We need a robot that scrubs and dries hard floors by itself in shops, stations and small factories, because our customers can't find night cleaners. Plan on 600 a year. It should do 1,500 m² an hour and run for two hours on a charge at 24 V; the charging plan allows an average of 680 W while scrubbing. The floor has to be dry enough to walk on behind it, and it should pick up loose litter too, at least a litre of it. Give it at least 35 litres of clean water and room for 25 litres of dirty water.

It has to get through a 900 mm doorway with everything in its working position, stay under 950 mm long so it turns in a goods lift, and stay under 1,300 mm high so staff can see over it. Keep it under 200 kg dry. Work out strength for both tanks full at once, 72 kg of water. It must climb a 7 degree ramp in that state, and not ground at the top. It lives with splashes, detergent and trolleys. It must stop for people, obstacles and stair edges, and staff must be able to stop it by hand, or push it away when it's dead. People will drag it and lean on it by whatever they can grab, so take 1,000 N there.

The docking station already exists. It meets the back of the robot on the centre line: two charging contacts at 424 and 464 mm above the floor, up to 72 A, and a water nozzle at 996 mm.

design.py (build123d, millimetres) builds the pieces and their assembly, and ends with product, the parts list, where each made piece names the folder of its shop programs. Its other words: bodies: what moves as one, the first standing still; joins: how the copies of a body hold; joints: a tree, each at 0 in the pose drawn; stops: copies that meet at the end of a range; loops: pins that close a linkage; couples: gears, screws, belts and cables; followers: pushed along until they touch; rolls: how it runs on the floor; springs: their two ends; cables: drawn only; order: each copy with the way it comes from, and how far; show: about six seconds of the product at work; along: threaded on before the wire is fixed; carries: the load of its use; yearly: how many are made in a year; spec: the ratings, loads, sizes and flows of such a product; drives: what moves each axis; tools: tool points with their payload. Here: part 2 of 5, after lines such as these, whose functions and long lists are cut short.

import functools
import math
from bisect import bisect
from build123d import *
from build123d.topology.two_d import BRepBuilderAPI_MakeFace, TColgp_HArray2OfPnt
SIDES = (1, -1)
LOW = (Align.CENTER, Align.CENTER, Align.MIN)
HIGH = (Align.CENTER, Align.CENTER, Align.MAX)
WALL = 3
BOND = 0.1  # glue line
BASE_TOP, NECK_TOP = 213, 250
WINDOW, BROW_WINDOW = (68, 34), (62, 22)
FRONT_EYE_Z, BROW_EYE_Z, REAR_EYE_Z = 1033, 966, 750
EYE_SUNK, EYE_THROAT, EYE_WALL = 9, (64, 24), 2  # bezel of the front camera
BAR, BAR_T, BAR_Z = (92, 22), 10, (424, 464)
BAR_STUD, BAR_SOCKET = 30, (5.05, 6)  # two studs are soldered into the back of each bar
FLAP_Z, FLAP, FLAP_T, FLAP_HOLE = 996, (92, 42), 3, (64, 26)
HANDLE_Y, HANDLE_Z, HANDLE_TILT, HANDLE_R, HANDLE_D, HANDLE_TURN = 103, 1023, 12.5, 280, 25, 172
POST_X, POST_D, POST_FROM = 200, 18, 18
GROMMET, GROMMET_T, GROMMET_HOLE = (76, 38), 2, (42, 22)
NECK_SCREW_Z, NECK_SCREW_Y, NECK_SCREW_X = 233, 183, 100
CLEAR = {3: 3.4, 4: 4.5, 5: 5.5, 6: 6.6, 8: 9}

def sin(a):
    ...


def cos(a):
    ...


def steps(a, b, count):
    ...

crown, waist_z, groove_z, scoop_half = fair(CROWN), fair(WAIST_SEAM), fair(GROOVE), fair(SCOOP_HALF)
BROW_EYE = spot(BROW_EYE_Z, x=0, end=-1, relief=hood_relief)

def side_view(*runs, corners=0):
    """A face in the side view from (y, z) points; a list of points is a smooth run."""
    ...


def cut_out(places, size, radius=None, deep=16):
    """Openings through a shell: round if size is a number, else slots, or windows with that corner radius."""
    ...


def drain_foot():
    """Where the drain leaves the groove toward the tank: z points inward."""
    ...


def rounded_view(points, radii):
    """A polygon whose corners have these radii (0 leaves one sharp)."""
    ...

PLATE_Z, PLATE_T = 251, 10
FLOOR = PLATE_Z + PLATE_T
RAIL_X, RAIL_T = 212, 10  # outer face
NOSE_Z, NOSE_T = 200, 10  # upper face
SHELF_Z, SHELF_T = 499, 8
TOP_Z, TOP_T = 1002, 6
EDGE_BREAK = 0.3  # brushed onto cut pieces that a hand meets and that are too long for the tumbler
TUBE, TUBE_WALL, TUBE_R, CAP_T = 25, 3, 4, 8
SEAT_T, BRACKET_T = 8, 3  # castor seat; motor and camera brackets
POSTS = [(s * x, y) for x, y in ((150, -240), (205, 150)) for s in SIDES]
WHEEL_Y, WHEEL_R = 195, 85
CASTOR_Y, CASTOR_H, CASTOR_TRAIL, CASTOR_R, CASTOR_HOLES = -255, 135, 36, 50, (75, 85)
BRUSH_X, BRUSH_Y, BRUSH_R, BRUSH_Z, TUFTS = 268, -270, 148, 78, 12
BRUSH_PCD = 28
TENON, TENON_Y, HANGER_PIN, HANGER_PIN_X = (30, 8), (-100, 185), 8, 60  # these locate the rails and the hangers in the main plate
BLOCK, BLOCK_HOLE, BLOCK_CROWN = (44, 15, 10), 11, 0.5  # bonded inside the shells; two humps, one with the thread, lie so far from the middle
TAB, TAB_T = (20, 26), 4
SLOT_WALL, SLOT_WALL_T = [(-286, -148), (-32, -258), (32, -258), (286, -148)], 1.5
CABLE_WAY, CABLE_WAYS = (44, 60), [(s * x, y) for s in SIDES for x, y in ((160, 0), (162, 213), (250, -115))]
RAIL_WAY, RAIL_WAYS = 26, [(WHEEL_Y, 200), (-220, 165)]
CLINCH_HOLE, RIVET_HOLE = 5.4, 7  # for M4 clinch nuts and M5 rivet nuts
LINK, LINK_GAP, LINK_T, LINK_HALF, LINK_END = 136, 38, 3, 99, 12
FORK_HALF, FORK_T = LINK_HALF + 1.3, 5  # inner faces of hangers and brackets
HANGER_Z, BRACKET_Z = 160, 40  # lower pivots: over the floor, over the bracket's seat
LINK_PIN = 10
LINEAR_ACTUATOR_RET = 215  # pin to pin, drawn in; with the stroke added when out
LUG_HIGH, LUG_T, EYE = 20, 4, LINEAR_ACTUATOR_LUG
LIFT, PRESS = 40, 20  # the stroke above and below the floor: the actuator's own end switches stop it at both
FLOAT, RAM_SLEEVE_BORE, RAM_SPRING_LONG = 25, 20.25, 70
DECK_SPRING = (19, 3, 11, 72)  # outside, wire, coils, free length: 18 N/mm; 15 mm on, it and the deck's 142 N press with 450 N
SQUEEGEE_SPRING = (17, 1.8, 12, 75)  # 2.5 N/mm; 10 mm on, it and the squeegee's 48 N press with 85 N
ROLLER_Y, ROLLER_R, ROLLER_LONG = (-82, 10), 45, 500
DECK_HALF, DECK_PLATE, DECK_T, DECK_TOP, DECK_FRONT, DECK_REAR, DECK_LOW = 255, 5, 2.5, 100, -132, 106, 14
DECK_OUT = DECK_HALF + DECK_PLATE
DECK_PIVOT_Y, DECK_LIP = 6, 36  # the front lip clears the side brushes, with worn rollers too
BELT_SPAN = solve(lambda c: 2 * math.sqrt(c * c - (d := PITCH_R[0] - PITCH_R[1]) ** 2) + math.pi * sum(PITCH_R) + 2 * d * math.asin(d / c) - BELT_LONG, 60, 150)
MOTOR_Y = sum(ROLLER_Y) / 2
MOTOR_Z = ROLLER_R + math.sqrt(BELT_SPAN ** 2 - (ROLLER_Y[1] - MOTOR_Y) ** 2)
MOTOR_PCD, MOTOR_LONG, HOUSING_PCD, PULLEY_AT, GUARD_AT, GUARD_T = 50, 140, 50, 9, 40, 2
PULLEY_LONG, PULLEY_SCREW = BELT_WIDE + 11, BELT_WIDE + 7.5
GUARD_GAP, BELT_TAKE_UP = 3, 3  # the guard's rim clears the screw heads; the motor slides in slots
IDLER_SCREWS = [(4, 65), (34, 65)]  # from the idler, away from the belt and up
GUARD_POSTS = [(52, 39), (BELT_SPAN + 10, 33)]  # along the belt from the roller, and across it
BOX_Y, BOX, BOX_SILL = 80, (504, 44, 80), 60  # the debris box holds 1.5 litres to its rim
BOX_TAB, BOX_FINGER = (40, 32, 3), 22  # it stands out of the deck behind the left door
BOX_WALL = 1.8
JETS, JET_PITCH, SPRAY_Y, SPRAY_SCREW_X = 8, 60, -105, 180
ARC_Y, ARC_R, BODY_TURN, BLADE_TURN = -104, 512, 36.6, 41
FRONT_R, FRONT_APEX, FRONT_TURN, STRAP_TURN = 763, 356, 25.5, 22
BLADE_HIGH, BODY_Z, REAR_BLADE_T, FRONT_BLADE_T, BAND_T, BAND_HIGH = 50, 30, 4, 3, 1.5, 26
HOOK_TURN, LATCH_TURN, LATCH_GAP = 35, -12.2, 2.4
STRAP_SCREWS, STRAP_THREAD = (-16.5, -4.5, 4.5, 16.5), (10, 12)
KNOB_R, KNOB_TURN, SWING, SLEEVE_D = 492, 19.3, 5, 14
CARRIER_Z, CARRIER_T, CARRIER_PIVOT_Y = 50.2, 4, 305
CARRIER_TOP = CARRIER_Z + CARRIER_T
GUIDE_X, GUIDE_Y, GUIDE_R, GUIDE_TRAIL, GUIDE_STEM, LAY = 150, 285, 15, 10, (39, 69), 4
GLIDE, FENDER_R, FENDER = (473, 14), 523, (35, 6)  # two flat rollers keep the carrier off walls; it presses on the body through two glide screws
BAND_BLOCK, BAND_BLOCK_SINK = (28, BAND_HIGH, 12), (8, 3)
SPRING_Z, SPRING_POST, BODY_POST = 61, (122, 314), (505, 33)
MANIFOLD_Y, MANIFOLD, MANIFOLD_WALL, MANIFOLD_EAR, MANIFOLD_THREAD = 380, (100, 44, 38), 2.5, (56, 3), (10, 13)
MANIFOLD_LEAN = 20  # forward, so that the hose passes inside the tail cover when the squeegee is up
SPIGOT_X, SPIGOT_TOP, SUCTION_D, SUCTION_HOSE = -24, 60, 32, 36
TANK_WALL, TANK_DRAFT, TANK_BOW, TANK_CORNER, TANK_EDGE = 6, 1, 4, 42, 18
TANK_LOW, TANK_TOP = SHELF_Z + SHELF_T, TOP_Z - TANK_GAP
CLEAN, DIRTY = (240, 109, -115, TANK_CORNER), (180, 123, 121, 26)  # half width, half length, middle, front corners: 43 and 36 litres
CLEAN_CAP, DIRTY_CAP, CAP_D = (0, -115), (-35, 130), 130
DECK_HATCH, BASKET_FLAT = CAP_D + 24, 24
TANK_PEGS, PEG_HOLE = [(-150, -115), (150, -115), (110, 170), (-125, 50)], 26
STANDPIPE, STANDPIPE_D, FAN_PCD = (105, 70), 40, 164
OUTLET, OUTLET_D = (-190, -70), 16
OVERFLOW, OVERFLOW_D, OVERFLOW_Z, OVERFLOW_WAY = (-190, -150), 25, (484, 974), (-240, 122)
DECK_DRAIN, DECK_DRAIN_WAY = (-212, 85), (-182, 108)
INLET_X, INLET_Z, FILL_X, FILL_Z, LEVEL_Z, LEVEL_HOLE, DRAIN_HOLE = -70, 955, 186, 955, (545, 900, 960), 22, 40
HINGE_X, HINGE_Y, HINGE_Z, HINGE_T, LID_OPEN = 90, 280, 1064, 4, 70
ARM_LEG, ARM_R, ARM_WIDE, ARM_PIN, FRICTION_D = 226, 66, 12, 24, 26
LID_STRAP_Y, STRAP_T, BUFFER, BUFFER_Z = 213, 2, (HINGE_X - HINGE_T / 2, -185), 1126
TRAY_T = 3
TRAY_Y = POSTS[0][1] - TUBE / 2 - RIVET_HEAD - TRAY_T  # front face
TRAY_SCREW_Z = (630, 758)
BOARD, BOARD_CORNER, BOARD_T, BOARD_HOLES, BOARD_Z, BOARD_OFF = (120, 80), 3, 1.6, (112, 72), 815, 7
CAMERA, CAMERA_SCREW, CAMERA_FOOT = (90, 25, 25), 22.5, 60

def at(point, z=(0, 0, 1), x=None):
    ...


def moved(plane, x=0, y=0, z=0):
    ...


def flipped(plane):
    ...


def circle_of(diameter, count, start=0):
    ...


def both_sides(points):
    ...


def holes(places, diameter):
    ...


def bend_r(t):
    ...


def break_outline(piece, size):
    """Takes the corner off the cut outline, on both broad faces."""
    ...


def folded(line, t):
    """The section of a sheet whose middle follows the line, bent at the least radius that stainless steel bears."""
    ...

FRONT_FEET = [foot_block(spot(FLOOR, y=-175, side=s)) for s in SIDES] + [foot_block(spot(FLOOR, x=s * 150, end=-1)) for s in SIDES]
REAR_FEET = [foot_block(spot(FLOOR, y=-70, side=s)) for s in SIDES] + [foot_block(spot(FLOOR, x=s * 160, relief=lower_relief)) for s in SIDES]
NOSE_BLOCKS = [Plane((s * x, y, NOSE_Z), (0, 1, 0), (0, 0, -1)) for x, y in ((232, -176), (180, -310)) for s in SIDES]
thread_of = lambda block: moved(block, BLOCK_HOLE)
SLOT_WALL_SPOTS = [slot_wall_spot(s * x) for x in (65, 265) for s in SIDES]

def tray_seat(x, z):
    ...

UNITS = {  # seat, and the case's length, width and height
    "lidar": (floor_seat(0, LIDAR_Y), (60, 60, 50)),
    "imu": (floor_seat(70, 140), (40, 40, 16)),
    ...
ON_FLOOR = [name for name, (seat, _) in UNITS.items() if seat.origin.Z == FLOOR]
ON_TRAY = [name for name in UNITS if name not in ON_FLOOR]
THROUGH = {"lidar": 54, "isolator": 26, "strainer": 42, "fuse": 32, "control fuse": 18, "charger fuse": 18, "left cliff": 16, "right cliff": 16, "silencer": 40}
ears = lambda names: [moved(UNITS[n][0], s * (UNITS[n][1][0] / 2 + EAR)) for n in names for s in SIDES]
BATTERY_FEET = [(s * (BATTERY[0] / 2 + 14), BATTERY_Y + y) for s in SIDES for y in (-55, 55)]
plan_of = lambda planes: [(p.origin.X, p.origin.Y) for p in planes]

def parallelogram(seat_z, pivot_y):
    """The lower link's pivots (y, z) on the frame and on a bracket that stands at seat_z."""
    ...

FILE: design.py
LIFTS = [parallelogram(DECK_TOP, DECK_PIVOT_Y), parallelogram(CARRIER_TOP, CARRIER_PIVOT_Y)]
HANGER_PINS = [(s * HANGER_PIN_X, ends[0][0]) for ends in LIFTS for s in SIDES]
BRACKET_SEATS = [(0, DECK_PIVOT_Y, DECK_TOP), (0, CARRIER_PIVOT_Y, CARRIER_TOP)]
RAM_Z = (SHELF_Z - LUG_HIGH, DECK_TOP + FORK_T + LUG_HIGH, SHELF_Z - LUG_HIGH - LINEAR_ACTUATOR_RET - LIFT)  # pins at the top, at the foot, and across the sleeve
RAM_ENDS = [[(0, y, z) for z in RAM_Z] for _, y, _ in BRACKET_SEATS]
PLATE_WAYS = [((0, DECK_PIVOT_Y + 19), (56, 96)), ((-28, 293), (132, 110))] + [(middle, CABLE_WAY) for middle in CABLE_WAYS]


def make_main_plate(edge_break=EDGE_BREAK):
    outline = both_sides([(0, -354), (290, -334), (314, -144), (301, 110), (275, 329), (0, 378)])
    with BuildPart() as plate:
        with BuildSketch():
            add(rounded_view(outline, (1500, 72, 600, 600, 122, 900, 122, 600, 600, 72)))
            for middle, size in PLATE_WAYS:  # actuators, hoses and cables
                with Locations(middle):
                    RectangleRounded(*size, 12, mode=Mode.SUBTRACT)
            for name, diameter in THROUGH.items():
                holes(plan_of([UNITS[name][0]]), diameter)
            with Locations(*[(s * (RAIL_X - RAIL_T / 2), y) for s in SIDES for y in TENON_Y]):
                Rectangle(RAIL_T + 0.2, TENON[0] + 0.2, mode=Mode.SUBTRACT)
            holes(HANGER_PINS, HANGER_PIN)
            holes(POSTS, TUBE - 2 * TUBE_WALL)  # for the welding jig's pegs, and as vents
            holes([OVERFLOW_WAY], 32)
            holes([DECK_DRAIN_WAY], 16)
            holes(plan_of(map(thread_of, FRONT_FEET + REAR_FEET)), CLEAR[4])
            holes(plan_of(ears(ON_FLOOR)), 4)
            holes(BATTERY_FEET, 6)
        extrude(amount=PLATE_T)
        break_outline(plate, edge_break)
    return plate.part


def make_side_rail(edge_break=EDGE_BREAK):
    under_nose, arch = NOSE_Z - NOSE_T, PLATE_Z - 37
    outline = [(-320, under_nose), (-320, 110), (-300, BRUSH_Z + 2), (-240, BRUSH_Z + 2), (-190, 152), (MOTOR_Y - 70, 152), (MOTOR_Y - 42, arch), (MOTOR_Y + 42, arch), (MOTOR_Y + 70, 152),
               (124, 152), (WHEEL_Y - 50, 52), (WHEEL_Y + 48, 52), (WHEEL_Y + 56, PLATE_Z), (-140, PLATE_Z), (-140, under_nose)]
    with BuildSketch() as axle_hole:
        Circle(8.15)
        Rectangle(AXLE_FLATS + 0.3, 20, mode=Mode.INTERSECT)
    with BuildPart() as rail:
        with BuildSketch():
            add(rounded_view(outline, (0, 20, 15, 15, 40, 15, 20, 20, 15, 10, 15, 15, 0, 0, 6)))
            with Locations(*[(y, PLATE_Z) for y in TENON_Y]):
                Rectangle(TENON[0], 2 * TENON[1])
            with Locations((WHEEL_Y, WHEEL_R)):
                add(axle_hole, mode=Mode.SUBTRACT)
            holes([(WHEEL_Y + y, WHEEL_R + z) for y, z in circle_of(BRAKE_PCD, 3, 90)], CLEAR[5])
            holes(RAIL_WAYS, RAIL_WAY)
        extrude(amount=RAIL_T)
        break_outline(rail, edge_break)
    return rail.part


def make_nose_plate():
    with BuildPart() as plate:
        with BuildSketch():
            add(rounded_view(both_sides([(200, -345), (242, -290), (242, -150)]), (15,) * 6))
            holes(plan_of(map(thread_of, NOSE_BLOCKS)), CLEAR[4])
            holes(plan_of(map(thread_of, FRONT_FEET[2:])), 16)  # for the driver
        extrude(amount=NOSE_T)
    return plate.part


def make_castor_seat():
    t, half, high = SEAT_T, 64, NOSE_Z - NOSE_T - CASTOR_H
    with BuildPart() as seat:
        with BuildSketch(Plane.XZ):
            add(folded([(-half, high), (-half, t / 2), (half, t / 2), (half, high)], t))
        extrude(amount=55, both=True)
        with GridLocations(*CASTOR_HOLES, 2, 2):
            Cylinder(4, t, align=LOW, mode=Mode.SUBTRACT)
    return seat.part


def make_brush_bracket():
    t = BRACKET_T
    with BuildPart() as bracket:
        with BuildSketch(Plane.XZ):
            add(folded([(RAIL_X - BRUSH_X + t / 2, 45), (RAIL_X - BRUSH_X + t / 2, -t / 2), (24, -t / 2)], t))
        extrude(amount=24, both=True)
        Cylinder(11.1, 2 * t, mode=Mode.SUBTRACT)
        with Locations(*circle_of(BRUSH_PCD, 4, 45)):
            Cylinder(3.2 / 2, 2 * t, mode=Mode.SUBTRACT)
    return bracket.part


def make_cover_tab():
    with BuildPart() as tab:
        with BuildSketch():
            top, half = PLATE_Z - NECK_SCREW_Z, TAB[0] / 2
            add(rounded_view([(-half, top - TAB[1]), (half, top - TAB[1]), (half, top), (-half, top)], (4, 4)))
            Circle(2, mode=Mode.SUBTRACT)
        extrude(amount=-TAB_T)
    return tab.part


def make_slot_wall():
    with BuildPart() as wall:
        with BuildSketch(Plane.XY.offset(BASE_TOP + 1)):
            add(folded(SLOT_WALL, SLOT_WALL_T))
        extrude(amount=PLATE_Z - BASE_TOP - 1.5)
        add(cut_out(SLOT_WALL_SPOTS, CLEAR[4], deep=4), mode=Mode.SUBTRACT)
    return wall.part


POST_LONG = TOP_Z - CAP_T - FLOOR


def post(drilled):
    with BuildPart() as tube:
        with BuildSketch():
            RectangleRounded(TUBE, TUBE, TUBE_R)
            RectangleRounded(TUBE - 2 * TUBE_WALL, TUBE - 2 * TUBE_WALL, TUBE_R - TUBE_WALL, mode=Mode.SUBTRACT)
        extrude(amount=POST_LONG)
        for z in drilled:
            with Locations(at((0, -TUBE / 2, z - FLOOR), (0, -1, 0))):
                Cylinder(RIVET_HOLE / 2, 2 * TUBE_WALL + 2, mode=Mode.SUBTRACT)
    return tube.part


def make_front_post():
    return post(TRAY_SCREW_Z)


def make_rear_post():
    return post(())


def make_post_cap():
    with BuildPart() as cap:
        with BuildSketch():
            RectangleRounded(TUBE, TUBE, TUBE_R)
            Circle(4, mode=Mode.SUBTRACT)
        extrude(amount=CAP_T)
    return cap.part


FAN_SCREWS = [(STANDPIPE[0] + x, STANDPIPE[1] + y) for x, y in circle_of(FAN_PCD, 3, 90)]


def make_shelf():
    outline = both_sides([(185, -252.5), (244, -200), (244, 175), (170, 250), (34, 250), (34, 332)])
    with BuildPart() as shelf:
        with BuildSketch():
            add(rounded_view(outline, (8, 20, 30, 30, 12, 8, 8, 12, 30, 30, 20, 8)))
            for x, y in POSTS:
                with Locations((x, y - 10 * (y < 0))):
                    RectangleRounded(TUBE + 0.3, TUBE + 0.3 + 20 * (y < 0), 3, mode=Mode.SUBTRACT)
            holes([STANDPIPE], STANDPIPE_D + 4)
            holes([OUTLET, OVERFLOW], OUTLET_D + 18)
            holes([DECK_DRAIN], 18)
            holes(FAN_SCREWS, 6)
        extrude(amount=SHELF_T)
    return shelf.part


def deck_plan():
    return rounded_view(both_sides([(168, -262), (238, -130), (250, 40), (224, 206), (125, 270), (0, 292)]), (12, 150, 200, 30, 60, 200, 60, 30, 200, 150, 12))


def make_top_deck():
    with BuildPart() as deck:
        with BuildSketch():
            add(deck_plan())
            holes([CLEAN_CAP, DIRTY_CAP], DECK_HATCH)
            holes(POSTS, CLEAR[8])
            holes(TANK_PEGS, PEG_HOLE)
            holes([DECK_DRAIN], OUTLET_D)
            holes([(s * BUFFER[0], BUFFER[1]) for s in SIDES], 6)
        extrude(amount=TOP_T)
    return deck.part


def camera_bracket(high):
    """The foot runs along +y; the camera is screwed to the -y face, so high."""
    t = BRACKET_T
    with BuildPart() as bracket:
        with BuildSketch(Plane.YZ):
            add(folded([(t / 2, high + 12), (t / 2, t / 2), (36, t / 2)], t))
        extrude(amount=CAMERA_FOOT / 2, both=True)
        with Locations(*[at((s * CAMERA_SCREW, 0, high), (0, 1, 0)) for s in SIDES]):
            Cylinder(CLEAR[3] / 2, 2 * t + 1, mode=Mode.SUBTRACT)
    return bracket.part


def make_front_camera_bracket():
    return camera_bracket(FRONT_EYE_Z - TOP_Z - TOP_T)


def make_rear_camera_bracket():
    return camera_bracket(REAR_EYE_Z - TANK_LOW)


CAMERAS = [Plane((0, -265, FRONT_EYE_Z), (1, 0, 0), (0, -1, 0)), BROW_EYE.offset(-CAMERA[2] - 11), Plane((0, 325, REAR_EYE_Z), (-1, 0, 0), (0, 1, 0))]  # their backs
BOARD_SEAT = tray_seat(0, BOARD_Z)
BOARD_SCREWS = [moved(BOARD_SEAT, x * BOARD_HOLES[0] / 2, y * BOARD_HOLES[1] / 2) for x in SIDES for y in SIDES]
TRAY_SCREWS = [tray_seat(x, z) for x, _ in POSTS[:2] for z in TRAY_SCREW_Z]


def make_electronics_tray():
    middle, y = CAMERAS[1].offset(-TRAY_T / 2), TRAY_Y + TRAY_T / 2
    knee = middle.origin + middle.y_dir * ((y - middle.origin.Y) / middle.y_dir.Y)
    tip = middle.origin + middle.y_dir * 12
    with BuildPart() as tray:
        with BuildSketch(Plane.YZ):
            add(folded([(y, 515), (y, knee.Z), (tip.Y, tip.Z)], TRAY_T))
        extrude(amount=200, both=True)
        with BuildSketch(Plane.XZ.offset(200)):
            add(rounded_view(both_sides([(196, 515), (196, 865), (32, 865), (32, 1100)]), (8, 8, 12, 0, 0, 12, 8, 8)))
        extrude(amount=150, mode=Mode.INTERSECT)
        add(cut_out(ears(ON_TRAY), CLINCH_HOLE, deep=4) + cut_out(TRAY_SCREWS, CLEAR[5], deep=4) + cut_out(BOARD_SCREWS, 4.2, deep=4), mode=Mode.SUBTRACT)
        add(cut_out([moved(CAMERAS[1], s * CAMERA_SCREW) for s in SIDES], CLEAR[3], deep=4), mode=Mode.SUBTRACT)
    return tray.part


def make_control_board():
    with BuildPart() as board:
        with BuildSketch():
            RectangleRounded(*BOARD, BOARD_CORNER)
            holes([(x * BOARD_HOLES[0] / 2, y * BOARD_HOLES[1] / 2) for x in SIDES for y in SIDES], 3.2)
        extrude(amount=BOARD_T)
    return board.part


def make_seam_block():
    half, low, sag = BLOCK[0] / 2 - BLOCK_CROWN, -BLOCK[2], -BLOCK_CROWN
    with BuildPart() as block:
        with BuildSketch(Plane.XZ):
            with BuildLine():
                for s in SIDES:
                    ThreePointArc((0, sag), (s * BLOCK_HOLE, 0), (s * half, sag))
                    ThreePointArc((s * half, sag), (s * BLOCK[0] / 2, low / 2), (s * half, low))
                Line((-half, low), (half, low))
            make_face()
        extrude(amount=BLOCK[1] / 2, both=True)
        with Locations((BLOCK_HOLE, 0, 0)):
            Cylinder(2, 3 * BLOCK[2], mode=Mode.SUBTRACT)
    return block.part


def window(size):
    with BuildPart() as pane:
        with BuildSketch():
            RectangleRounded(size[0] - 2 * BOND, size[1] - 2 * BOND, 5 - BOND)
        extrude(amount=-WALL)
    return pane.part


def make_camera_window():
    return window(WINDOW)


def make_brow_window():
    return window(BROW_WINDOW)


def eye_form(inset=0):
    """The camera bezel's outside, or with an inset its throat; the sill slopes most."""
    mouth = [size - 2 * BOND for size in WINDOW]
    sections = [(0, 0, mouth), (-WALL, 0, [size - 0.2 for size in mouth]), (-EYE_SUNK, 2, EYE_THROAT)]
    with BuildPart() as form:
        for z, up, (long, wide) in sections:
            with BuildSketch(Plane((0, up, z))):
                RectangleRounded(long - 2 * inset, wide - 2 * inset, 5 - BOND - inset)
        loft(ruled=True)
    return form.part


def make_camera_bezel():
    with BuildPart() as bezel:
        add(eye_form())
        add(eye_form(EYE_WALL), mode=Mode.SUBTRACT)
    return bezel.part


def make_charging_bar():
    with BuildPart() as bar:
        with BuildSketch():
            RectangleRounded(*BAR, 4)
        extrude(amount=BAR_T)
        with Locations(*[(s * BAR_STUD, 0) for s in SIDES]):
            Cylinder(BAR_SOCKET[0] / 2, BAR_SOCKET[1], align=LOW, mode=Mode.SUBTRACT)
    return bar.part


def tapped(d, thread, drilled):
    """Blind tapped holes at the current places, going along +z."""
    core = d - PITCH[d]
    Cylinder(d / 2, thread, align=LOW, mode=Mode.SUBTRACT)
    Cylinder(core / 2, drilled, align=LOW, mode=Mode.SUBTRACT)
    with Locations((0, 0, drilled)):
        Cone(core / 2, 0, core * 0.3, align=LOW, mode=Mode.SUBTRACT)


PITCH = {3: 0.5, 4: 0.7, 5: 0.8, 6: 1, 8: 1.25, 16: 2}


def make_fill_flap():
    with BuildPart() as flap:
        with BuildSketch():
            SlotOverall(*FLAP)
            SlotOverall(44, 3, mode=Mode.SUBTRACT)  # the station's nozzle pushes through the cross
            SlotOverall(20, 3, rotation=90, mode=Mode.SUBTRACT)
        extrude(amount=FLAP_T)
    return flap.part


def make_handle_grommet():
    with BuildPart() as grommet:
        with BuildSketch():
            SlotOverall(*GROMMET)
            SlotOverall(35, 21, mode=Mode.SUBTRACT)
        extrude(amount=GROMMET_T)
    return grommet.part


# ---- Handle
HANDLE_PLANE = Plane((0, HANDLE_Y, HANDLE_Z), (1, 0, 0), (0, -sin(HANDLE_TILT), cos(HANDLE_TILT)))
POST_MITRE = math.degrees(math.asin(POST_X / (HANDLE_R - HANDLE_D / 2)))
POST_TO = (HANDLE_R - HANDLE_D / 2) * cos(POST_MITRE) - POST_FROM - 0.46
HANDLE_POSTS = [Plane(HANDLE_PLANE.from_local_coords((s * POST_X, POST_FROM, 0)), (s, 0, 0), HANDLE_PLANE.y_dir) for s in SIDES]
HANDLE_ENDS = [Plane(HANDLE_PLANE.from_local_coords((s * HANDLE_R * sin(HANDLE_TURN / 2), HANDLE_R * cos(HANDLE_TURN / 2), 0)), z_dir=HANDLE_PLANE.x_dir * s * cos(HANDLE_TURN / 2) - HANDLE_PLANE.y_dir * sin(HANDLE_TURN / 2)) for s in SIDES]
HANDLE_WALL, HANDLE_LUG_T, POST_THREAD = 2, 12, (18, 22)
# Each post passes through a stay and ends in a socket, 57 apart, so its screw bears no bending: 1000 N on a free end of the handle give 300 MPa in the nearer post
POST_SEAT, POST_SUNK, STAY_AT = POST_D + 0.5, 6, 54


def make_handle():
    with BuildPart() as handle:
        with BuildSketch(Plane.XZ.rotated((0, 0, 90 - HANDLE_TURN / 2))):
            with Locations((HANDLE_R, 0)):
                Circle(HANDLE_D / 2)
                Circle(HANDLE_D / 2 - HANDLE_WALL, mode=Mode.SUBTRACT)
        revolve(axis=Axis.Z, revolution_arc=HANDLE_TURN)
    return handle.part


def make_handle_post():
    with BuildPart() as post:
        Cylinder(POST_D / 2, POST_TO + 20, align=LOW)
        split(bisect_by=Plane((0, 0, POST_TO), z_dir=(sin(POST_MITRE), 0, cos(POST_MITRE))), keep=Keep.BOTTOM)
        tapped(8, *POST_THREAD)
    return post.part


def handle_plate(along, foot, bore):
    """A plate across the handle's post, so far from the post's end, that stands on the top deck."""
    low = (HANDLE_POSTS[0].offset(along).origin.Z - TOP_Z - TOP_T) / cos(HANDLE_TILT)
    with BuildPart() as plate:
        with BuildSketch():
            add(rounded_view([(-foot, -low), (foot, -low), (16, 16), (-16, 16)], (0, 0, 14, 14)))
            Circle(bore / 2, mode=Mode.SUBTRACT)
        extrude(amount=HANDLE_LUG_T)
    return plate.part


def make_handle_lug():
    with BuildPart() as lug:
        add(handle_plate(POST_SUNK - HANDLE_LUG_T, 20, CLEAR[8]))
        with Locations((0, 0, HANDLE_LUG_T)):
            Cylinder(POST_SEAT / 2, POST_SUNK, align=HIGH, mode=Mode.SUBTRACT)
    return lug.part


def make_handle_stay():
    return handle_plate(STAY_AT, 18, POST_SEAT)


# ---- Lid hinge: x of the sketches runs aft, y up, from the hinge's axis
LID_SLOPE = Vector(0, 1, crown(LID_STRAP_Y + 1) - crown(LID_STRAP_Y)).normalized()
LID_STRAP = Plane((0, LID_STRAP_Y, crown(LID_STRAP_Y)), (1, 0, 0), Vector(1, 0, 0).cross(LID_SLOPE)).offset(-WALL - 0.05)
polar = lambda r, a: (r * cos(a), r * sin(a))


def make_lid_strap():
    with BuildPart() as strap:
        with BuildSketch():
            RectangleRounded(2 * HINGE_X + 6, 36, 5)
        extrude(amount=-STRAP_T)
    return strap.part


def make_lid_arm():
    """A goose neck, and a beam that passes under the screen, carries the lid beside the stop button and rests on its buffer."""
    seat = LID_STRAP.offset(-STRAP_T)
    under_lid = [Vector(y, crown(y)) - Vector(crown(y - 0.5) - crown(y + 0.5), 1).normalized() * (WALL + BOND) for y in steps(-75, -200, 5)]
    with BuildPart() as arm:
        with BuildSketch():
            Circle(FRICTION_D / 2)
            with Locations(polar(ARM_R / 2, ARM_LEG)):
                Rectangle(ARM_R, ARM_WIDE, rotation=ARM_LEG)
            SlotArc(CenterArc((0, 0), ARM_R, 135, ARM_LEG - 135, mode=Mode.PRIVATE), ARM_WIDE)
            with Locations((-HINGE_Y, -HINGE_Z)):
                add(side_view((-200, BUFFER_Z), (-100, BUFFER_Z), (215, 1070), (215, 1086), (-55, 1131), [(p.X, p.Y) for p in under_lid]))
            Circle(3.1, mode=Mode.SUBTRACT)
            holes([polar(ARM_PIN, ARM_LEG)], 5)
        extrude(amount=HINGE_T)
        split(bisect_by=Plane((seat.origin.Y - HINGE_Y, seat.origin.Z - HINGE_Z, 0), z_dir=(seat.z_dir.Y, seat.z_dir.Z, 0)), keep=Keep.BOTTOM)
    return arm.part


def make_hinge_lug():
    low = TOP_Z + TOP_T - HINGE_Z
    with BuildPart() as lug:
        with BuildSketch():
            add(rounded_view([(-42, low), (-10, low), (15, 6), (-22, 21), (-36, 10)], (0, 0, 12, 8, 10)))
            Circle(3.1, mode=Mode.SUBTRACT)
            SlotArc(CenterArc((0, 0), ARM_PIN, ARM_LEG - LID_OPEN + 0.45, LID_OPEN - 0.45, mode=Mode.PRIVATE), 5.4, mode=Mode.SUBTRACT)
        extrude(amount=HINGE_T)
    return lug.part


# ---- Tanks
def tank_body(size, inset=0):
    """A drum-sided box, drafted both ways from the middle of its height; its seat is z = 0."""
    x, y, high = size[0] - inset, size[1] - inset, TANK_TOP - TANK_LOW
    with BuildPart() as body:
        with BuildSketch(Plane.XY.offset(high / 2)) as waist:
            with BuildLine():
                corners = [(x - TANK_BOW, y - TANK_BOW), (TANK_BOW - x, y - TANK_BOW), (TANK_BOW - x, TANK_BOW - y), (x - TANK_BOW, TANK_BOW - y)]
                for a, crowned, b in zip(corners, ((0, y), (-x, 0), (0, -y), (x, 0)), corners[1:] + corners[:1]):
                    ThreePointArc(a, crowned, b)
            make_face()
            fillet([v for v in waist.vertices() if v.Y < 0], size[3] - inset)
            fillet([v for v in waist.vertices() if v.Y > 0], TANK_CORNER - inset)
        extrude(amount=high / 2 - inset, taper=TANK_DRAFT)
        fillet(body.edges().group_by(Axis.Z)[-1], TANK_EDGE - inset)
        mirror(about=Plane.XY.offset(high / 2))
    return body.part


def tank_wall(size, z, x=None, y=None, side=1):
    """The plane on a tank's rear (at x) or side (at y), at that height over the floor."""
    lean = abs(z - (TANK_TOP + TANK_LOW) / 2) * sin(TANK_DRAFT)
    if y is None:
        return Plane((x, size[2] + size[1] - lean - TANK_BOW * (x / (size[0] - TANK_BOW)) ** 2, z), (1, 0, 0), (0, 1, 0))
    return Plane((side * (size[0] - lean - TANK_BOW * ((y - size[2]) / (size[1] - TANK_BOW)) ** 2), y, z), (0, 1, 0), (side, 0, 0))


DRAIN = tank_wall(DIRTY, drain_foot().origin.Z, y=drain_foot().origin.Y)
INLET, FILL = tank_wall(DIRTY, INLET_Z, x=INLET_X), tank_wall(CLEAN, FILL_Z, x=FILL_X)
LEVELS = [tank_wall(CLEAN, LEVEL_Z[0], y=CLEAN[2], side=-1), tank_wall(DIRTY, LEVEL_Z[1], y=180), tank_wall(CLEAN, LEVEL_Z[2], y=CLEAN[2], side=-1)]
on_top = lambda places: [Plane((*p, TANK_TOP)) for p in places]
in_floor = lambda place: Plane((*place, TANK_LOW), z_dir=(0, 0, -1))
CLEAN_HOLES = [(FILL, OUTLET_D), (in_floor(OUTLET), OUTLET_D), (in_floor(OVERFLOW), OVERFLOW_D)] + [(p, LEVEL_HOLE) for p in LEVELS[::2]] + [(p, OUTLET_D) for p in on_top(TANK_PEGS[:2])]
DIRTY_HOLES = [(DRAIN, DRAIN_HOLE), (INLET, SUCTION_D), (LEVELS[1], LEVEL_HOLE), (in_floor(STANDPIPE), STANDPIPE_D)] + [(p, OUTLET_D) for p in on_top(TANK_PEGS[2:])]


def tank(size, cap, drilled):
    with BuildPart() as vessel:
        with Locations((0, size[2], TANK_LOW)):
            add(tank_body(size))
            add(tank_body(size, TANK_WALL), mode=Mode.SUBTRACT)
        for place, d in drilled + [(on_top([cap])[0], CAP_D)]:
            add(cut_out([place], d, deep=11), mode=Mode.SUBTRACT)
    return vessel.part


def make_clean_tank():
    return tank(CLEAN, CLEAN_CAP, CLEAN_HOLES)


def make_recovery_tank():
    return tank(DIRTY, DIRTY_CAP, DIRTY_HOLES)


STANDPIPE_Z, STANDPIPE_WALL = (484, 946), 2


def pipe_length(d, low, high):
    with BuildPart() as length:
        with BuildSketch():
            Circle(d / 2)
            Circle(d / 2 - STANDPIPE_WALL, mode=Mode.SUBTRACT)
        extrude(amount=high - low)
    return length.part


def make_standpipe():
    return pipe_length(STANDPIPE_D, *STANDPIPE_Z)


def make_overflow_pipe():
    return pipe_length(OVERFLOW_D, *OVERFLOW_Z)


# ---- Turned pieces: the first z, then (diameter, z to which it runs); bores likewise. Outer corners have a lead-in.
LEAD_IN = 0.5
BRAKE_PCD, DISC_PCD, DRUM_PCD, DRUM_SCREWS, DRUM_THREAD = 80, 82, 138, 6, (11, 13)
# Each bearing is pressed only on the ring that turns; its other ring slips into place, with retaining compound.
AXLE = (-22, [(16, -3), (13.6, 0), (25, 33), (19.97, 95), (19, 96.3), (19.97, 98.5)])  # M16 x 1.5; seats of two 6004 bearings and the stator; DIN 471 groove
PARALLEL_KEY_B = 6  # width
PARALLEL_KEY_H = 6  # height
PARALLEL_KEY_L = 20  # length over the round ends
PARALLEL_KEY_CHAMFER = 0.3  # chamfer of the long edges
KEY, KEY_Z, KEY_DEEP = (PARALLEL_KEY_L, PARALLEL_KEY_B), 72, 3.5  # DIN 6885 A
AXLE_BORE, AXLE_FLATS = (8, 58), 14
LEAD_SLOT, LEAD_SLOT_Z = (15, 8), 54  # the motor's four thin leads bend out of the bore here
WHEEL_COVER = (25, [(51.95, 30), (148.5, 33), (145.6, 37), (129.95, 41), (51.95, 45)]), (25, [(35, 32), (33, 33), (41.98, 45)])  # its rim stops the tyre

WHEEL_DRUM = (37, [(146, 96)]), (37, [(130, 90), (126, 92.6), (130, 96)])  # the rotor stops on the rib; the cap's spigot stays 0.4 off it, so that only the flange bears
WHEEL_CAP = (83, [(52, 93), (129.95, 96), (145.6, 103)]), (83, [(41.98, 95), (34, 103)])
HOUSING = (-26, [(39.9, 0), (60, 5)]), (-26, [(28.03, -18), (24, -3), (28.03, 5)])
SPINDLE = (-52, [(27.8, -29), (16, -26), (12.01, 5), (9.98, PULLEY_AT + PULLEY_LONG)])
SPINDLE_PIN, SPINDLE_FLAT = -42, (4.5, PULLEY_AT + PULLEY_LONG - 8)  # the flat lies so far from the axis, and begins there
IDLER_STUB, STUB_THREAD = (-51.5, [(11.97, -43), (16, 0)]), (12, 15)  # it slips into the roller's bearing, with 1 mm of end float
LINK_PIN_TURNED = (-13.2, [(9.95, -10.65), (8, -9.6), (9.95, 0), (15, 2.5)])
ROD_PIN_TURNED = (-32.2, [(6.2, -29.7), (5, -28.95), (6.2, 0), (10, 2)])
SLEEVE = (0, [(SLEEVE_D - 0.2, CARRIER_T + 0.45), (24, CARRIER_T + 3.45)]), (0, [(8.2, CARRIER_T + 3.45)])
RAM_SLEEVE_EYE, RAM_SLEEVE_FLOOR = RAM_Z[2] - RAM_Z[1], EYE / 2 + RAM_SPRING_LONG  # from the cross pin down
RAM_SLEEVE = (-16, [(28, RAM_SLEEVE_EYE - 13), (EYE, RAM_SLEEVE_EYE + 11)])
SPRING_POST_TURNED = (-4, [(4.96, 0), (8, 2), (5, 14), (8, 16)])


def stepped(start, lengths, inside=False):
    """The (radius, z) line of steps, with a lead-in on each corner that stands out."""
    line, z = [], start
    for k, (d, to) in enumerate(lengths):
        r, way = d / 2, 1 if inside else -1
        rises = [(lengths[j][0] - d) / 2 * way if 0 <= j < len(lengths) else 9 for j in (k - 1, k + 1)]
        a, b = [LEAD_IN if rise > 1.3 and to - z > 2 else 0 for rise in rises]
        line += [(r + way * a, z), (r, z + a)][not a:] + [(r, to - b), (r + way * b, to)][:1 + bool(b)]
        z = to
    return line


def turned_line(outside, bore=None):
    line = stepped(*outside)
    if not bore:
        return [(0, line[0][1])] + line + [(0, line[-1][1])]
    inner = stepped(*bore, inside=True)
    if inner[-1][1] < line[-1][1]:
        inner[-2:] = [(inner[-2][0], inner[-1][1]), (0, inner[-1][1]), (0, line[-1][1])]
    return line + inner[::-1]


def turned(outside, bore=None):
    with BuildPart() as piece:
        with BuildSketch(Plane.XZ):
            Polygon(*turned_line(outside, bore), align=None)
        revolve(axis=Axis.Z)
    return piece.part


KEY_SEAT = Plane((0, KEY_DEEP - 10, KEY_Z), (0, 0, 1), (0, -1, 0))
LEAD_SEAT = Plane((0, 0, LEAD_SLOT_Z), (0, 0, 1), (0, 1, 0))


def make_wheel_axle():
    with BuildPart() as axle:
        add(turned(AXLE))
        with Locations(*[(s * (AXLE_FLATS / 2 + 3), 0, -3) for s in SIDES]):
            Box(6, 20, 20, align=HIGH, mode=Mode.SUBTRACT)
        with Locations((0, 0, AXLE[0])):
            Cylinder(AXLE_BORE[0] / 2, AXLE_BORE[1] - AXLE[0], align=LOW, mode=Mode.SUBTRACT)
        with Locations((0, 0, AXLE_BORE[1])):
            Cone(AXLE_BORE[0] / 2, 0, AXLE_BORE[0] * 0.3, align=LOW, mode=Mode.SUBTRACT)
        with BuildSketch(LEAD_SEAT):
            SlotOverall(*LEAD_SLOT)
        extrude(amount=12, mode=Mode.SUBTRACT)
        with BuildSketch(KEY_SEAT):
            SlotOverall(*KEY)
        extrude(amount=KEY[1], mode=Mode.SUBTRACT)
    return axle.part


def bolted(turned_sizes, pcd, count, start=0):
    with BuildPart() as piece:
        add(turned(*turned_sizes))
        with Locations(*circle_of(pcd, count, start)):
            Cylinder(CLEAR[4] / 2, 300, mode=Mode.SUBTRACT)
    return piece.part


def make_wheel_cover():
    with BuildPart() as cover:
        add(bolted(WHEEL_COVER, DRUM_PCD, DRUM_SCREWS))
        with Locations(*circle_of(DISC_PCD, 3)):  # screws of the brake disc
            Cylinder(CLEAR[4] / 2, 100, mode=Mode.SUBTRACT)
    return cover.part


def make_wheel_cap():
    return bolted(WHEEL_CAP, DRUM_PCD, DRUM_SCREWS)


DRUM_ENDS = [(WHEEL_DRUM[0][0], 1), (WHEEL_DRUM[0][1][0][1], -1)]


def make_wheel_drum():
    with BuildPart() as drum:
        add(turned(*WHEEL_DRUM))
        with Locations(*[at((*p, z), (0, 0, way)) for p in circle_of(DRUM_PCD, DRUM_SCREWS) for z, way in DRUM_ENDS]):
            tapped(4, *DRUM_THREAD)
    return drum.part


def make_bearing_housing():
    return bolted(HOUSING, HOUSING_PCD, 3, 90)


def make_roller_spindle():
    with BuildPart() as spindle:
        add(turned(SPINDLE))
        with Locations((SPINDLE_FLAT[0] + 2, 0, SPINDLE_FLAT[1])):  # flat for the pulley's set screw
            Box(4, 12, 10, align=LOW, mode=Mode.SUBTRACT)
        with Locations(at((0, 0, SPINDLE_PIN), (0, 1, 0))):
            Cylinder(3, 40, mode=Mode.SUBTRACT)
    return spindle.part


def make_idler_stub():
    with BuildPart() as stub:
        add(turned(IDLER_STUB))
        with Locations(at((0, 0, 0), (0, 0, -1))):
            tapped(6, *STUB_THREAD)
    return stub.part


def make_link_pin():
    return turned(LINK_PIN_TURNED)


def make_rod_pin():
    return turned(ROD_PIN_TURNED)


def make_guide_sleeve():
    return turned(*SLEEVE)


def make_spring_post():
    return turned(SPRING_POST_TURNED)


def make_lift_sleeve():
    with BuildPart() as sleeve:
        add(turned(RAM_SLEEVE))
        with Locations((0, 0, RAM_SLEEVE_FLOOR)):
            Cylinder(RAM_SLEEVE_BORE / 2, RAM_SLEEVE_FLOOR - RAM_SLEEVE[0], align=HIGH, mode=Mode.SUBTRACT)
        with BuildSketch(Plane.ZX):
            with Locations((FLOAT / 2, 0)):
                SlotCenterToCenter(FLOAT, 6.4)
            with Locations((RAM_SLEEVE_EYE, 0)):
                Circle(3.2)
            with Locations((RAM_SLEEVE_FLOOR - 3, 0)):  # drain
                Circle(2)
        extrude(amount=15, both=True, mode=Mode.SUBTRACT)
    return sleeve.part


def coil(outside, wire, long):
    with BuildPart() as spring:
        with BuildSketch():
            Circle(outside / 2)
            Circle(outside / 2 - wire, mode=Mode.SUBTRACT)
        extrude(amount=long)
    return spring.part


def make_deck_spring():
    return coil(*DECK_SPRING[:2], RAM_SPRING_LONG)


def make_squeegee_spring():
    return coil(*SQUEEGEE_SPRING[:2], RAM_SPRING_LONG)


# ---- Links
def make_lift_link():
    half, top = LINK_HALF - LINK_T / 2, LINK_END + bend_r(LINK_T) + LINK_T / 2
    with BuildPart() as link:
        with BuildSketch(Plane.XZ):
            add(folded([(-half, -LINK_END), (-half, top), (half, top), (half, -LINK_END)], LINK_T))
        extrude(amount=LINK + 20, both=True)
        with BuildSketch(Plane.YZ):
            with Locations((LINK / 2, 0)):
                SlotCenterToCenter(LINK, 2 * LINK_END)
                Rectangle(64, 30, align=(Align.CENTER, Align.MIN))
            holes([(0, 0), (LINK, 0)], LINK_PIN + 2)
        extrude(amount=110, both=True, mode=Mode.INTERSECT)
    return link.part


def link_fork(first, foot=(-22, 22)):
    """A folded fork on z = 0, with two pivots in each tapered leg; the first lies so high."""
    half, high, (a, b) = FORK_HALF + FORK_T / 2, first + LINK_GAP + 12, foot
    with BuildPart() as fork:
        with BuildSketch(Plane.XZ):
            add(folded([(-half, high), (-half, FORK_T / 2), (half, FORK_T / 2), (half, high)], FORK_T))
        extrude(amount=40, both=True)
        with BuildSketch(Plane.YZ):
            add(rounded_view([(b, -5), (b, 26), (11, high), (-11, high), (a, 26), (a, -5)], (0, 0, 8, 8)))
            holes([(0, first), (0, first + LINK_GAP)], LINK_PIN + 0.15)
        extrude(amount=110, both=True, mode=Mode.INTERSECT)
    return fork.part


def make_link_hanger():
    with BuildPart() as hanger:
        add(link_fork(PLATE_Z - HANGER_Z - LINK_GAP, (-29, 15)))
        with GridLocations(2 * HANGER_PIN_X, 0, 2, 1):
            Cylinder(HANGER_PIN / 2, 3 * FORK_T, mode=Mode.SUBTRACT)
    return hanger.part


def make_link_bracket():
    return link_fork(BRACKET_Z)


def lug(high):
    with BuildPart() as plate:
        with BuildSketch():
            add(rounded_view([(-12, -high), (12, -high), (10, 10), (-10, 10)], (0, 0, 8, 8)))
            Circle(3.2, mode=Mode.SUBTRACT)
        extrude(amount=LUG_T / 2, both=True)
    return plate.part


def make_actuator_lug():
    return lug(LUG_HIGH)


def make_squeegee_lug():
    return lug(RAM_Z[1] - CARRIER_TOP - FORK_T)


# ---- Roller deck. Each side drives one roller and carries the idler of the other.
def side_plane(side, y, z, out=0):
    """On the outer face of a side plate: z points out, y up."""
    return Plane((side * (DECK_OUT + out), y, z), (0, side, 0), (side, 0, 0))


DRIVES = [side_plane(s, y, ROLLER_R) for s, y in zip(SIDES, ROLLER_Y)]
IDLERS = [side_plane(-s, y, ROLLER_R) for s, y in zip(SIDES, ROLLER_Y)]
MOTORS = [side_plane(s, MOTOR_Y, MOTOR_Z) for s in SIDES]
BELTS = [Plane(d.origin, m.origin - d.origin, d.z_dir) for d, m in zip(DRIVES, MOTORS)]
MOTOR_SCREWS = [moved(m, *p) for m in MOTORS for p in circle_of(MOTOR_PCD, 4, 45)]
HOUSING_SCREWS = [moved(d, *p) for d in DRIVES for p in circle_of(HOUSING_PCD, 3, 90)]
IDLER_SPOTS = [moved(i, *p) for i in IDLERS for p in IDLER_SCREWS]
GUARD_SPOTS = [moved(b, *p) for b in BELTS for p in GUARD_POSTS]


def make_deck_hood(edge_break=EDGE_BREAK):
    front, rear, top = DECK_FRONT + DECK_T / 2, DECK_REAR - DECK_T / 2, DECK_TOP - DECK_T / 2
    with BuildPart() as hood:
        with BuildSketch(Plane.YZ):
            add(folded([(front, DECK_LIP), (front, top), (rear, top), (rear, DECK_LOW - DECK_T)], DECK_T))
        extrude(amount=DECK_HALF, both=True)
        with Locations((0, SPRAY_Y, DECK_TOP)):
            with GridLocations(JET_PITCH, 0, JETS, 1):
                Cylinder(3.5, 8, mode=Mode.SUBTRACT)
            with GridLocations(2 * SPRAY_SCREW_X, 0, 2, 1):
                Cylinder(CLEAR[4] / 2, 8, mode=Mode.SUBTRACT)
        if edge_break:  # both lips; the ends are welded
            chamfer(hood.edges().filter_by(Axis.X).sort_by(Axis.Z)[:4], edge_break)
    return hood.part


def side_plate(side):
    """Seen from the left: x runs aft. The roller that it doesn't drive, and on the left the debris box, pass under it."""
    drive, reach, head, over_box = ROLLER_Y[side < 0], ROLLER_R + 2, ROLLER_R + 76, DECK_LOW + BOX[2] + 2
    top = [(DECK_REAR, DECK_TOP + 4), (DECK_REAR - 30, head), (MOTOR_Y + 48, head), (MOTOR_Y + 44, MOTOR_Z + 34), (MOTOR_Y - 44, MOTOR_Z + 34), (MOTOR_Y - 48, head), (DECK_FRONT, head)]
    low = [(DECK_FRONT, DECK_LIP), (drive - 32, DECK_LIP), (drive - 24, DECK_LOW), (ROLLER_Y[1] - reach, DECK_LOW), (ROLLER_Y[1] - reach, over_box), (DECK_REAR, over_box)] if side > 0 else \
          [(DECK_FRONT, ROLLER_R + reach), (ROLLER_Y[0] + reach, ROLLER_R + reach), (ROLLER_Y[0] + reach, DECK_LOW - DECK_T), (DECK_REAR, DECK_LOW - DECK_T)]
    mine = lambda planes: [(p.origin.Y, p.origin.Z) for p in planes if p.origin.X * side > 0]
    with BuildPart() as plate:
        with BuildSketch():
            add(rounded_view(low + top, ((2, 5, 8, 5, 40, 2) if side > 0 else (2, 40, 5, 2)) + (5, 10, 5, 10, 10, 5, 6)))
            holes([(drive, ROLLER_R)], 40.1)
            for places, wide in (([(MOTOR_Y, MOTOR_Z)], 30.2), (mine(MOTOR_SCREWS), CLEAR[4])):
                with Locations(*places):
                    SlotCenterToCenter(BELT_TAKE_UP, wide, rotation=math.degrees(math.atan2(MOTOR_Z - ROLLER_R, MOTOR_Y - drive)), mode=Mode.SUBTRACT)
            holes(mine(HOUSING_SCREWS + GUARD_SPOTS), 4)
            holes(mine(IDLER_SPOTS), 5)
        extrude(amount=DECK_PLATE)
    return plate.part


def make_left_deck_plate():
    return side_plate(1)


def make_right_deck_plate():
    return side_plate(-1)


def make_box_rail():
    """Its lip keeps the debris box off the rear roller."""
    floor, lip = DECK_LOW - DECK_T / 2, BOX_Y - BOX[1] / 2 - DECK_T / 2 - 0.3
    with BuildPart() as rail:
        with BuildSketch(Plane.YZ):
            add(folded([(DECK_REAR - DECK_T, floor), (lip, floor), (lip, DECK_LOW + 14)], DECK_T))
        extrude(amount=DECK_HALF, both=True)
    return rail.part


def make_idler_plate():
    (a, high), (b, _) = IDLER_SCREWS
    with BuildPart() as plate:
        with BuildSketch():
            add(rounded_view([(-18, -18), (22, -18), (b + 11, high + 9), (a - 10, high + 9)], (14, 14, 7, 7)))
            Circle(CLEAR[6] / 2, mode=Mode.SUBTRACT)
            holes(IDLER_SCREWS, CLEAR[5])
        extrude(amount=DECK_PLATE)
    return plate.part


def guard_form(inset=0):
    """The belt guard's outside, or with an inset its room."""
    outline = [(-34.5, -38.6), (BELT_SPAN + 19, -19), (BELT_SPAN + 19, 42), (48, 51), (-34.5, 31)]
    with BuildPart() as form:
        with BuildSketch(Plane.XY.offset(GUARD_GAP)):
            add(rounded_view(outline, (31, 16, 8, 20, 31)))
            if inset:
                offset(amount=-inset)
        extrude(amount=GUARD_AT + GUARD_T - GUARD_GAP - inset, taper=1)
        fillet(form.edges().group_by(Axis.Z)[-1], GUARD_T + 0.8 - inset)
    return form.part


def make_belt_guard():
    with BuildPart() as guard:
        add(guard_form())
        add(guard_form(GUARD_T), mode=Mode.SUBTRACT)
        with Locations(*GUARD_POSTS):
            Cylinder(CLEAR[4] / 2, 2 * GUARD_AT + 10, mode=Mode.SUBTRACT)
    return guard.part


def box_form(inset, low, high):
    """The debris box's drafted body between two heights."""
    with BuildPart() as form:
        for z in (low, high):
            with BuildSketch(Plane.XY.offset(z)):
                less = inset + (BOX[2] - z) * sin(1)
                RectangleRounded(BOX[0] - 2 * less, BOX[1] - 2 * less, 6 - less)
        loft()
        fillet(form.edges().group_by(Axis.Z)[0], 2.8 - inset)
    return form.part


def box_mouth(reach=8):
    """The opening over the low front wall, through which the rear roller throws the debris."""
    with BuildPart() as mouth:
        with BuildSketch(Plane.XZ.offset(BOX[1] / 2 - 5)):
            Polygon((-236, BOX_SILL), (236, BOX_SILL), (240, BOX[2] + 5), (-240, BOX[2] + 5), align=None)
        extrude(amount=reach)
    return mouth.part


def make_debris_box():
    with BuildPart() as box:
        add(box_form(0, 0, BOX[2]))
        with BuildSketch(Plane((BOX[0] / 2, 0, BOX[2]))):  # pull tab
            RectangleRounded(2 * BOX_TAB[0], BOX_TAB[1], 14)
            holes([(BOX_TAB[0] - BOX_TAB[1] / 2, 0)], BOX_FINGER)
        extrude(amount=-BOX_TAB[2], taper=2)
        add(box_form(BOX_WALL, BOX_WALL, BOX[2] + 1), mode=Mode.SUBTRACT)
        add(box_mouth(), mode=Mode.SUBTRACT)
        with GridLocations(30, 16, 16, 2):  # drains
            Cylinder(1.5, 4, mode=Mode.SUBTRACT)
    return box.part


# ---- Squeegee. Turns are counted from the centre line toward the left, about the middle of the arc.
FRONT_Y = FRONT_APEX - FRONT_R


def on_arc(r, turn, z=0, middle=ARC_Y):
    """The upright plane that touches the arc there: z points aft."""
    return Plane((r * sin(turn), middle + r * cos(turn), z), (-cos(turn), sin(turn), 0), (sin(turn), cos(turn), 0))


arc_point = lambda r, turn: tuple(on_arc(r, turn).origin)[:2]
SCREW_Z = (BODY_Z + BLADE_HIGH) / 2
HOOKS = [on_arc(ARC_R + REAR_BLADE_T + BAND_T, s * HOOK_TURN, SCREW_Z) for s in SIDES]
STRAP_SPOTS = [flipped(on_arc(FRONT_R - FRONT_BLADE_T - BAND_T, t, SCREW_Z, FRONT_Y)) for t in STRAP_SCREWS]
KNOBS = [arc_point(KNOB_R, s * KNOB_TURN) for s in SIDES]
BODY_POSTS = [arc_point(BODY_POST[0], s * BODY_POST[1]) for s in SIDES]
CARRIER_POSTS = [(s * SPRING_POST[0], SPRING_POST[1]) for s in SIDES]
GLIDES = [arc_point(GLIDE[0], s * GLIDE[1]) for s in SIDES]
FENDERS = [arc_point(FENDER_R, s * KNOB_TURN) for s in SIDES]
MANIFOLD_SCREWS = [Plane((s * MANIFOLD_EAR[0], MANIFOLD_Y, BLADE_HIGH)) for s in SIDES]


def arc_strip(r, t, turns, low, high, middle=ARC_Y):
    with BuildPart() as strip:
        with BuildSketch(Plane(on_arc(0, turns[1], 0, middle).origin, on_arc(0, turns[1]).z_dir, -on_arc(0, turns[1]).x_dir)):
            with Locations((r, low)):
                Rectangle(t, high - low, align=(Align.MIN, Align.MIN))
        revolve(axis=Axis((0, middle, 0), (0, 0, 1)), revolution_arc=turns[1] - turns[0])
    return strip.part


def make_squeegee_body():
    with BuildPart() as body:
        with BuildSketch(Plane.XY.offset(BODY_Z)):
            Polygon((0, ARC_Y), arc_point(700, BODY_TURN), arc_point(700, -BODY_TURN), align=None)
            with Locations((0, ARC_Y)):
                Circle(ARC_R, mode=Mode.INTERSECT)
            holes([(0, FRONT_Y)], 2 * FRONT_R)
            with Locations((0, MANIFOLD_Y)):
                SlotOverall(86, 26, mode=Mode.SUBTRACT)
            holes(KNOBS, 8)
            holes(BODY_POSTS, 5)
        extrude(amount=BLADE_HIGH - BODY_Z)
        with Locations(*[flipped(p).offset(FRONT_BLADE_T + BAND_T - 0.5).location for p in STRAP_SPOTS]):
            tapped(4, *STRAP_THREAD)
        add(cut_out(HOOKS, 4, deep=26), mode=Mode.SUBTRACT)
        with Locations(*[flipped(p).location for p in MANIFOLD_SCREWS]):
            tapped(4, *MANIFOLD_THREAD)
    return body.part


def make_rear_blade():
    with BuildPart() as blade:
        add(arc_strip(ARC_R, REAR_BLADE_T, (-BLADE_TURN, BLADE_TURN), 0, BLADE_HIGH))
        add(cut_out(HOOKS, CLEAR[4], deep=8), mode=Mode.SUBTRACT)
    return blade.part


NOTCH_TURNS, NOTCH = steps(-21, 21, 7), (6, 12)


def make_front_blade():
    with BuildPart() as blade:
        add(arc_strip(FRONT_R - FRONT_BLADE_T, FRONT_BLADE_T, (-FRONT_TURN, FRONT_TURN), 0, BLADE_HIGH, FRONT_Y))
        add(cut_out(STRAP_SPOTS, CLEAR[4], deep=8), mode=Mode.SUBTRACT)
        with Locations(*[on_arc(FRONT_R, t, 0, FRONT_Y).location for t in NOTCH_TURNS]):  # they let the water in
            Box(NOTCH[0], 2 * NOTCH[1], 10, mode=Mode.SUBTRACT)
    return blade.part


def make_front_strap():
    with BuildPart() as strap:
        add(arc_strip(FRONT_R - FRONT_BLADE_T - BAND_T, BAND_T, (-STRAP_TURN, STRAP_TURN), BODY_Z, BLADE_HIGH, FRONT_Y))
        add(cut_out(STRAP_SPOTS, CLEAR[4], deep=8), mode=Mode.SUBTRACT)
        break_outline(strap, EDGE_BREAK)
    return strap.part


BAND_TURNS = [(LATCH_TURN + LATCH_GAP, BODY_TURN + 0.4), (-BODY_TURN - 0.4, LATCH_TURN - LATCH_GAP)]


def band(k):
    with BuildPart() as strip:
        add(arc_strip(ARC_R + REAR_BLADE_T, BAND_T, BAND_TURNS[k], BLADE_HIGH - BAND_HIGH, BLADE_HIGH))
        add(cut_out([HOOKS[k]], CLEAR[4], deep=8), mode=Mode.SUBTRACT)
        break_outline(strip, EDGE_BREAK)
    return strip.part


def make_long_band():
    return band(0)


def make_short_band():
    return band(1)


def make_band_block():
    with BuildPart() as block:
        with BuildSketch(Plane((0, BLADE_HIGH - BAND_HIGH / 2 - SCREW_Z, 0))):
            RectangleRounded(*BAND_BLOCK[:2], 3)
        extrude(amount=BAND_BLOCK[2])
        with Locations((0, 0, BAND_BLOCK[2])):
            CounterBoreHole(CLEAR[4] / 2, BAND_BLOCK_SINK[0] / 2, BAND_BLOCK_SINK[1])
    return block.part


def make_squeegee_carrier(edge_break=EDGE_BREAK):
    inner, outer = KNOB_TURN - SWING - 1.7, KNOB_TURN + SWING + 2.3
    ear = [arc_point(510, KNOB_TURN + 2.5), arc_point(FENDER_R + 22, KNOB_TURN), arc_point(510, KNOB_TURN - 2.5)]
    outline = both_sides([(172, 268), arc_point(474, outer), arc_point(509, outer), *ear, arc_point(509, inner), arc_point(445, inner)])
    radii = (12, 12, 8, 10, 12, 10, 8, 8)
    with BuildPart() as carrier:
        with BuildSketch():
            add(rounded_view(outline, radii + radii[::-1]))
            for s in SIDES:  # the knobs' sleeves run in these, so that the blade swings along its own arc
                SlotArc(CenterArc((0, ARC_Y), KNOB_R, 90 - s * KNOB_TURN - SWING, 2 * SWING, mode=Mode.PRIVATE), SLEEVE_D, mode=Mode.SUBTRACT)
            holes([(s * GUIDE_X, GUIDE_Y) for s in SIDES], CLEAR[8])
            holes(CARRIER_POSTS, 5)
            holes(GLIDES + FENDERS, 6)
        extrude(amount=CARRIER_T)
        break_outline(carrier, edge_break)
    return carrier.part


MANIFOLD_AXES = Plane((0, MANIFOLD_Y, BLADE_HIGH), (1, 0, 0), (0, -sin(MANIFOLD_LEAN), cos(MANIFOLD_LEAN)))
MANIFOLD_SEAT = Plane((0, 0, 0), (1, 0, 0), (0, sin(MANIFOLD_LEAN), cos(MANIFOLD_LEAN)))  # the squeegee's top, in those axes
SPIGOT = moved(MANIFOLD_AXES, SPIGOT_X, 0, SPIGOT_TOP)


def manifold_form(inset=0):
    """The manifold's outside, or with an inset its room; z runs along its spigot, and it reaches under its seat."""
    with BuildPart() as form:
        with BuildSketch(Plane.XY.offset(-10)):
            RectangleRounded(MANIFOLD[0] - 2 * inset, MANIFOLD[1] - 2 * inset, 14 - inset)
        extrude(amount=MANIFOLD[2] + 10 - inset, taper=1)
        fillet(form.edges().group_by(Axis.Z)[-1], 4 - inset)
        with Locations((SPIGOT_X, 0, SPIGOT_TOP)):  # takes 32 mm suction hose
            r = SUCTION_D / 2 - 0.8 * inset
            Cone(r, r - 0.45, SPIGOT_TOP - MANIFOLD[2] + 4, align=HIGH)
    return form.part


def make_suction_manifold():
    ear, thick = MANIFOLD_EAR
    with BuildPart() as manifold:
        with BuildSketch(Plane.XY.offset(-5)):
            SlotOverall(2 * ear + 11, 14)
        extrude(amount=15, taper=1)
        split(bisect_by=MANIFOLD_SEAT.offset(thick), keep=Keep.BOTTOM)
        add(manifold_form())
        add(manifold_form(MANIFOLD_WALL), mode=Mode.SUBTRACT)
        split(bisect_by=MANIFOLD_SEAT)
        with Locations(*[MANIFOLD_SEAT.from_local_coords((s * ear, 0, thick / 2)) for s in SIDES]):  # cored along the spigot, and wide enough for upright screws
            Cone(2.7, 2.9, 10, mode=Mode.SUBTRACT)
    return manifold.part


SPRING_ENDS = [((*a, SPRING_Z), (*b, SPRING_Z)) for a, b in zip(CARRIER_POSTS, BODY_POSTS)]
SPRING_D, SPRING_WIRE, SPRING_COILS, SPRING_FREE = 8, 1, 86, 100
SPRING_LONG = math.dist(*SPRING_ENDS[0]) - 5


def make_centring_spring():
    return coil(SPRING_D, SPRING_WIRE, SPRING_LONG)


# ---- Bought parts, by their outer sizes
def rings(*rows):
    """Rings round z, each (outside, bore, from, to)."""
    with BuildPart() as piece:
        for outside, bore, low, high in rows:
            with BuildSketch(Plane.XY.offset(low)):
                Circle(outside / 2)
                if bore:
                    Circle(bore / 2, mode=Mode.SUBTRACT)
            extrude(amount=high - low)
    return piece.part


@functools.cache
def screw(kind, d, length):
    """ISO 4762 ("cap"), ISO 7380 ("button") or ISO 4026 ("set")."""
    head, high = {"cap": ({3: 5.5, 4: 7, 5: 8.5, 6: 10, 8: 13}.get(d), d), "button": ({3: 5.7, 4: 7.6, 5: 9.5, 6: 10.5, 8: 14}.get(d), 0.55 * d), "set": (0, 0)}[kind]
    with BuildPart() as piece:
        Cylinder(d / 2, length, align=HIGH)
        if kind == "cap":
            Cylinder(head / 2, high, align=LOW)
        elif head:
            Cylinder(head / 2, 0.2 * high, align=LOW)
            with Locations((0, 0, 0.2 * high)):
                Cone(head / 2, 0.27 * head, 0.8 * high, align=LOW)
        with BuildSketch(Plane.XY.offset(high)):
            RegularPolygon((0.4 if kind == "cap" else 0.27) * d, 6, major_radius=False)
        extrude(amount=-0.35 * d, mode=Mode.SUBTRACT)
    return piece.part


@functools.cache
def nut(d, flats, high):
    with BuildPart() as piece:
        with BuildSketch():
            RegularPolygon(flats / 2, 6, major_radius=False)
            Circle(d / 2, mode=Mode.SUBTRACT)
        extrude(amount=high)
    return piece.part


@functools.cache
def e_clip(groove_d, outside, thick):
    with BuildPart() as clip:
        with BuildSketch():
            Circle(outside / 2)
            Circle(groove_d / 2, mode=Mode.SUBTRACT)
            Rectangle(outside, 0.82 * groove_d, align=(Align.MIN, Align.CENTER), mode=Mode.SUBTRACT)
        extrude(amount=thick)
    return clip.part


def make_circlip():
    with BuildPart() as clip:
        with BuildSketch():
            with Locations((0, 0.5)):
                Circle(11.6)
            with Locations((0, -9.5)):
                Rectangle(11.6, 7.4)
            Circle(9.5, mode=Mode.SUBTRACT)
            Rectangle(3.6, 15, align=(Align.CENTER, Align.MAX), mode=Mode.SUBTRACT)
        extrude(amount=1.2)
    return clip.part


def make_parallel_key_key():
    with BuildPart() as key:
        with BuildSketch():
            SlotOverall(PARALLEL_KEY_L, PARALLEL_KEY_B)
        extrude(amount=PARALLEL_KEY_H)
        chamfer(key.faces().sort_by(Axis.Z)[0].edges() + key.faces().sort_by(Axis.Z)[-1].edges(), PARALLEL_KEY_CHAMFER)
    return key.part


def make_brake_disc():
    with BuildPart() as disc:
        add(rings((112, 52, 19.3, 22.3), (92, 52, 22.3, 30)))  # its lining floats on a spline of the hub
        with Locations(*circle_of(DISC_PCD, 3)):
            Cylinder(2, 100, mode=Mode.SUBTRACT)
    return disc.part


def make_wheel_stator():
    with BuildPart() as stator:
        add(rings((27, 20, 45, 83), (34, 26, 46, 82), (74, 33, 62, 70), (118, 72, 44, 90)))
        with Locations(KEY_SEAT):
            Box(60, KEY[1] + 0.02, KEY[1] + 0.3, align=LOW, mode=Mode.SUBTRACT)
        with Locations((0, 0, 67)):
            with PolarLocations(53, 18):
                Box(14, 3, 50, mode=Mode.SUBTRACT)
        with BuildSketch(LEAD_SEAT):
            SlotOverall(*LEAD_SLOT)
        extrude(amount=18, mode=Mode.SUBTRACT)
    return stator.part


def make_encoder_head():
    with BuildPart() as head:
        add(rings((71.9, 54, 46, 52)))
        with Locations((0, 32, 49)):
            Box(18, 20, 6, mode=Mode.INTERSECT)
    return head.part


RELEASE_R, RELEASE_TURN, RELEASE_Z, LEVER_LONG, LEVER_RISE, LEVER_THROW = 72, 30, 14.1, 80, 14, 35  # the hand release is reached through the rear arch
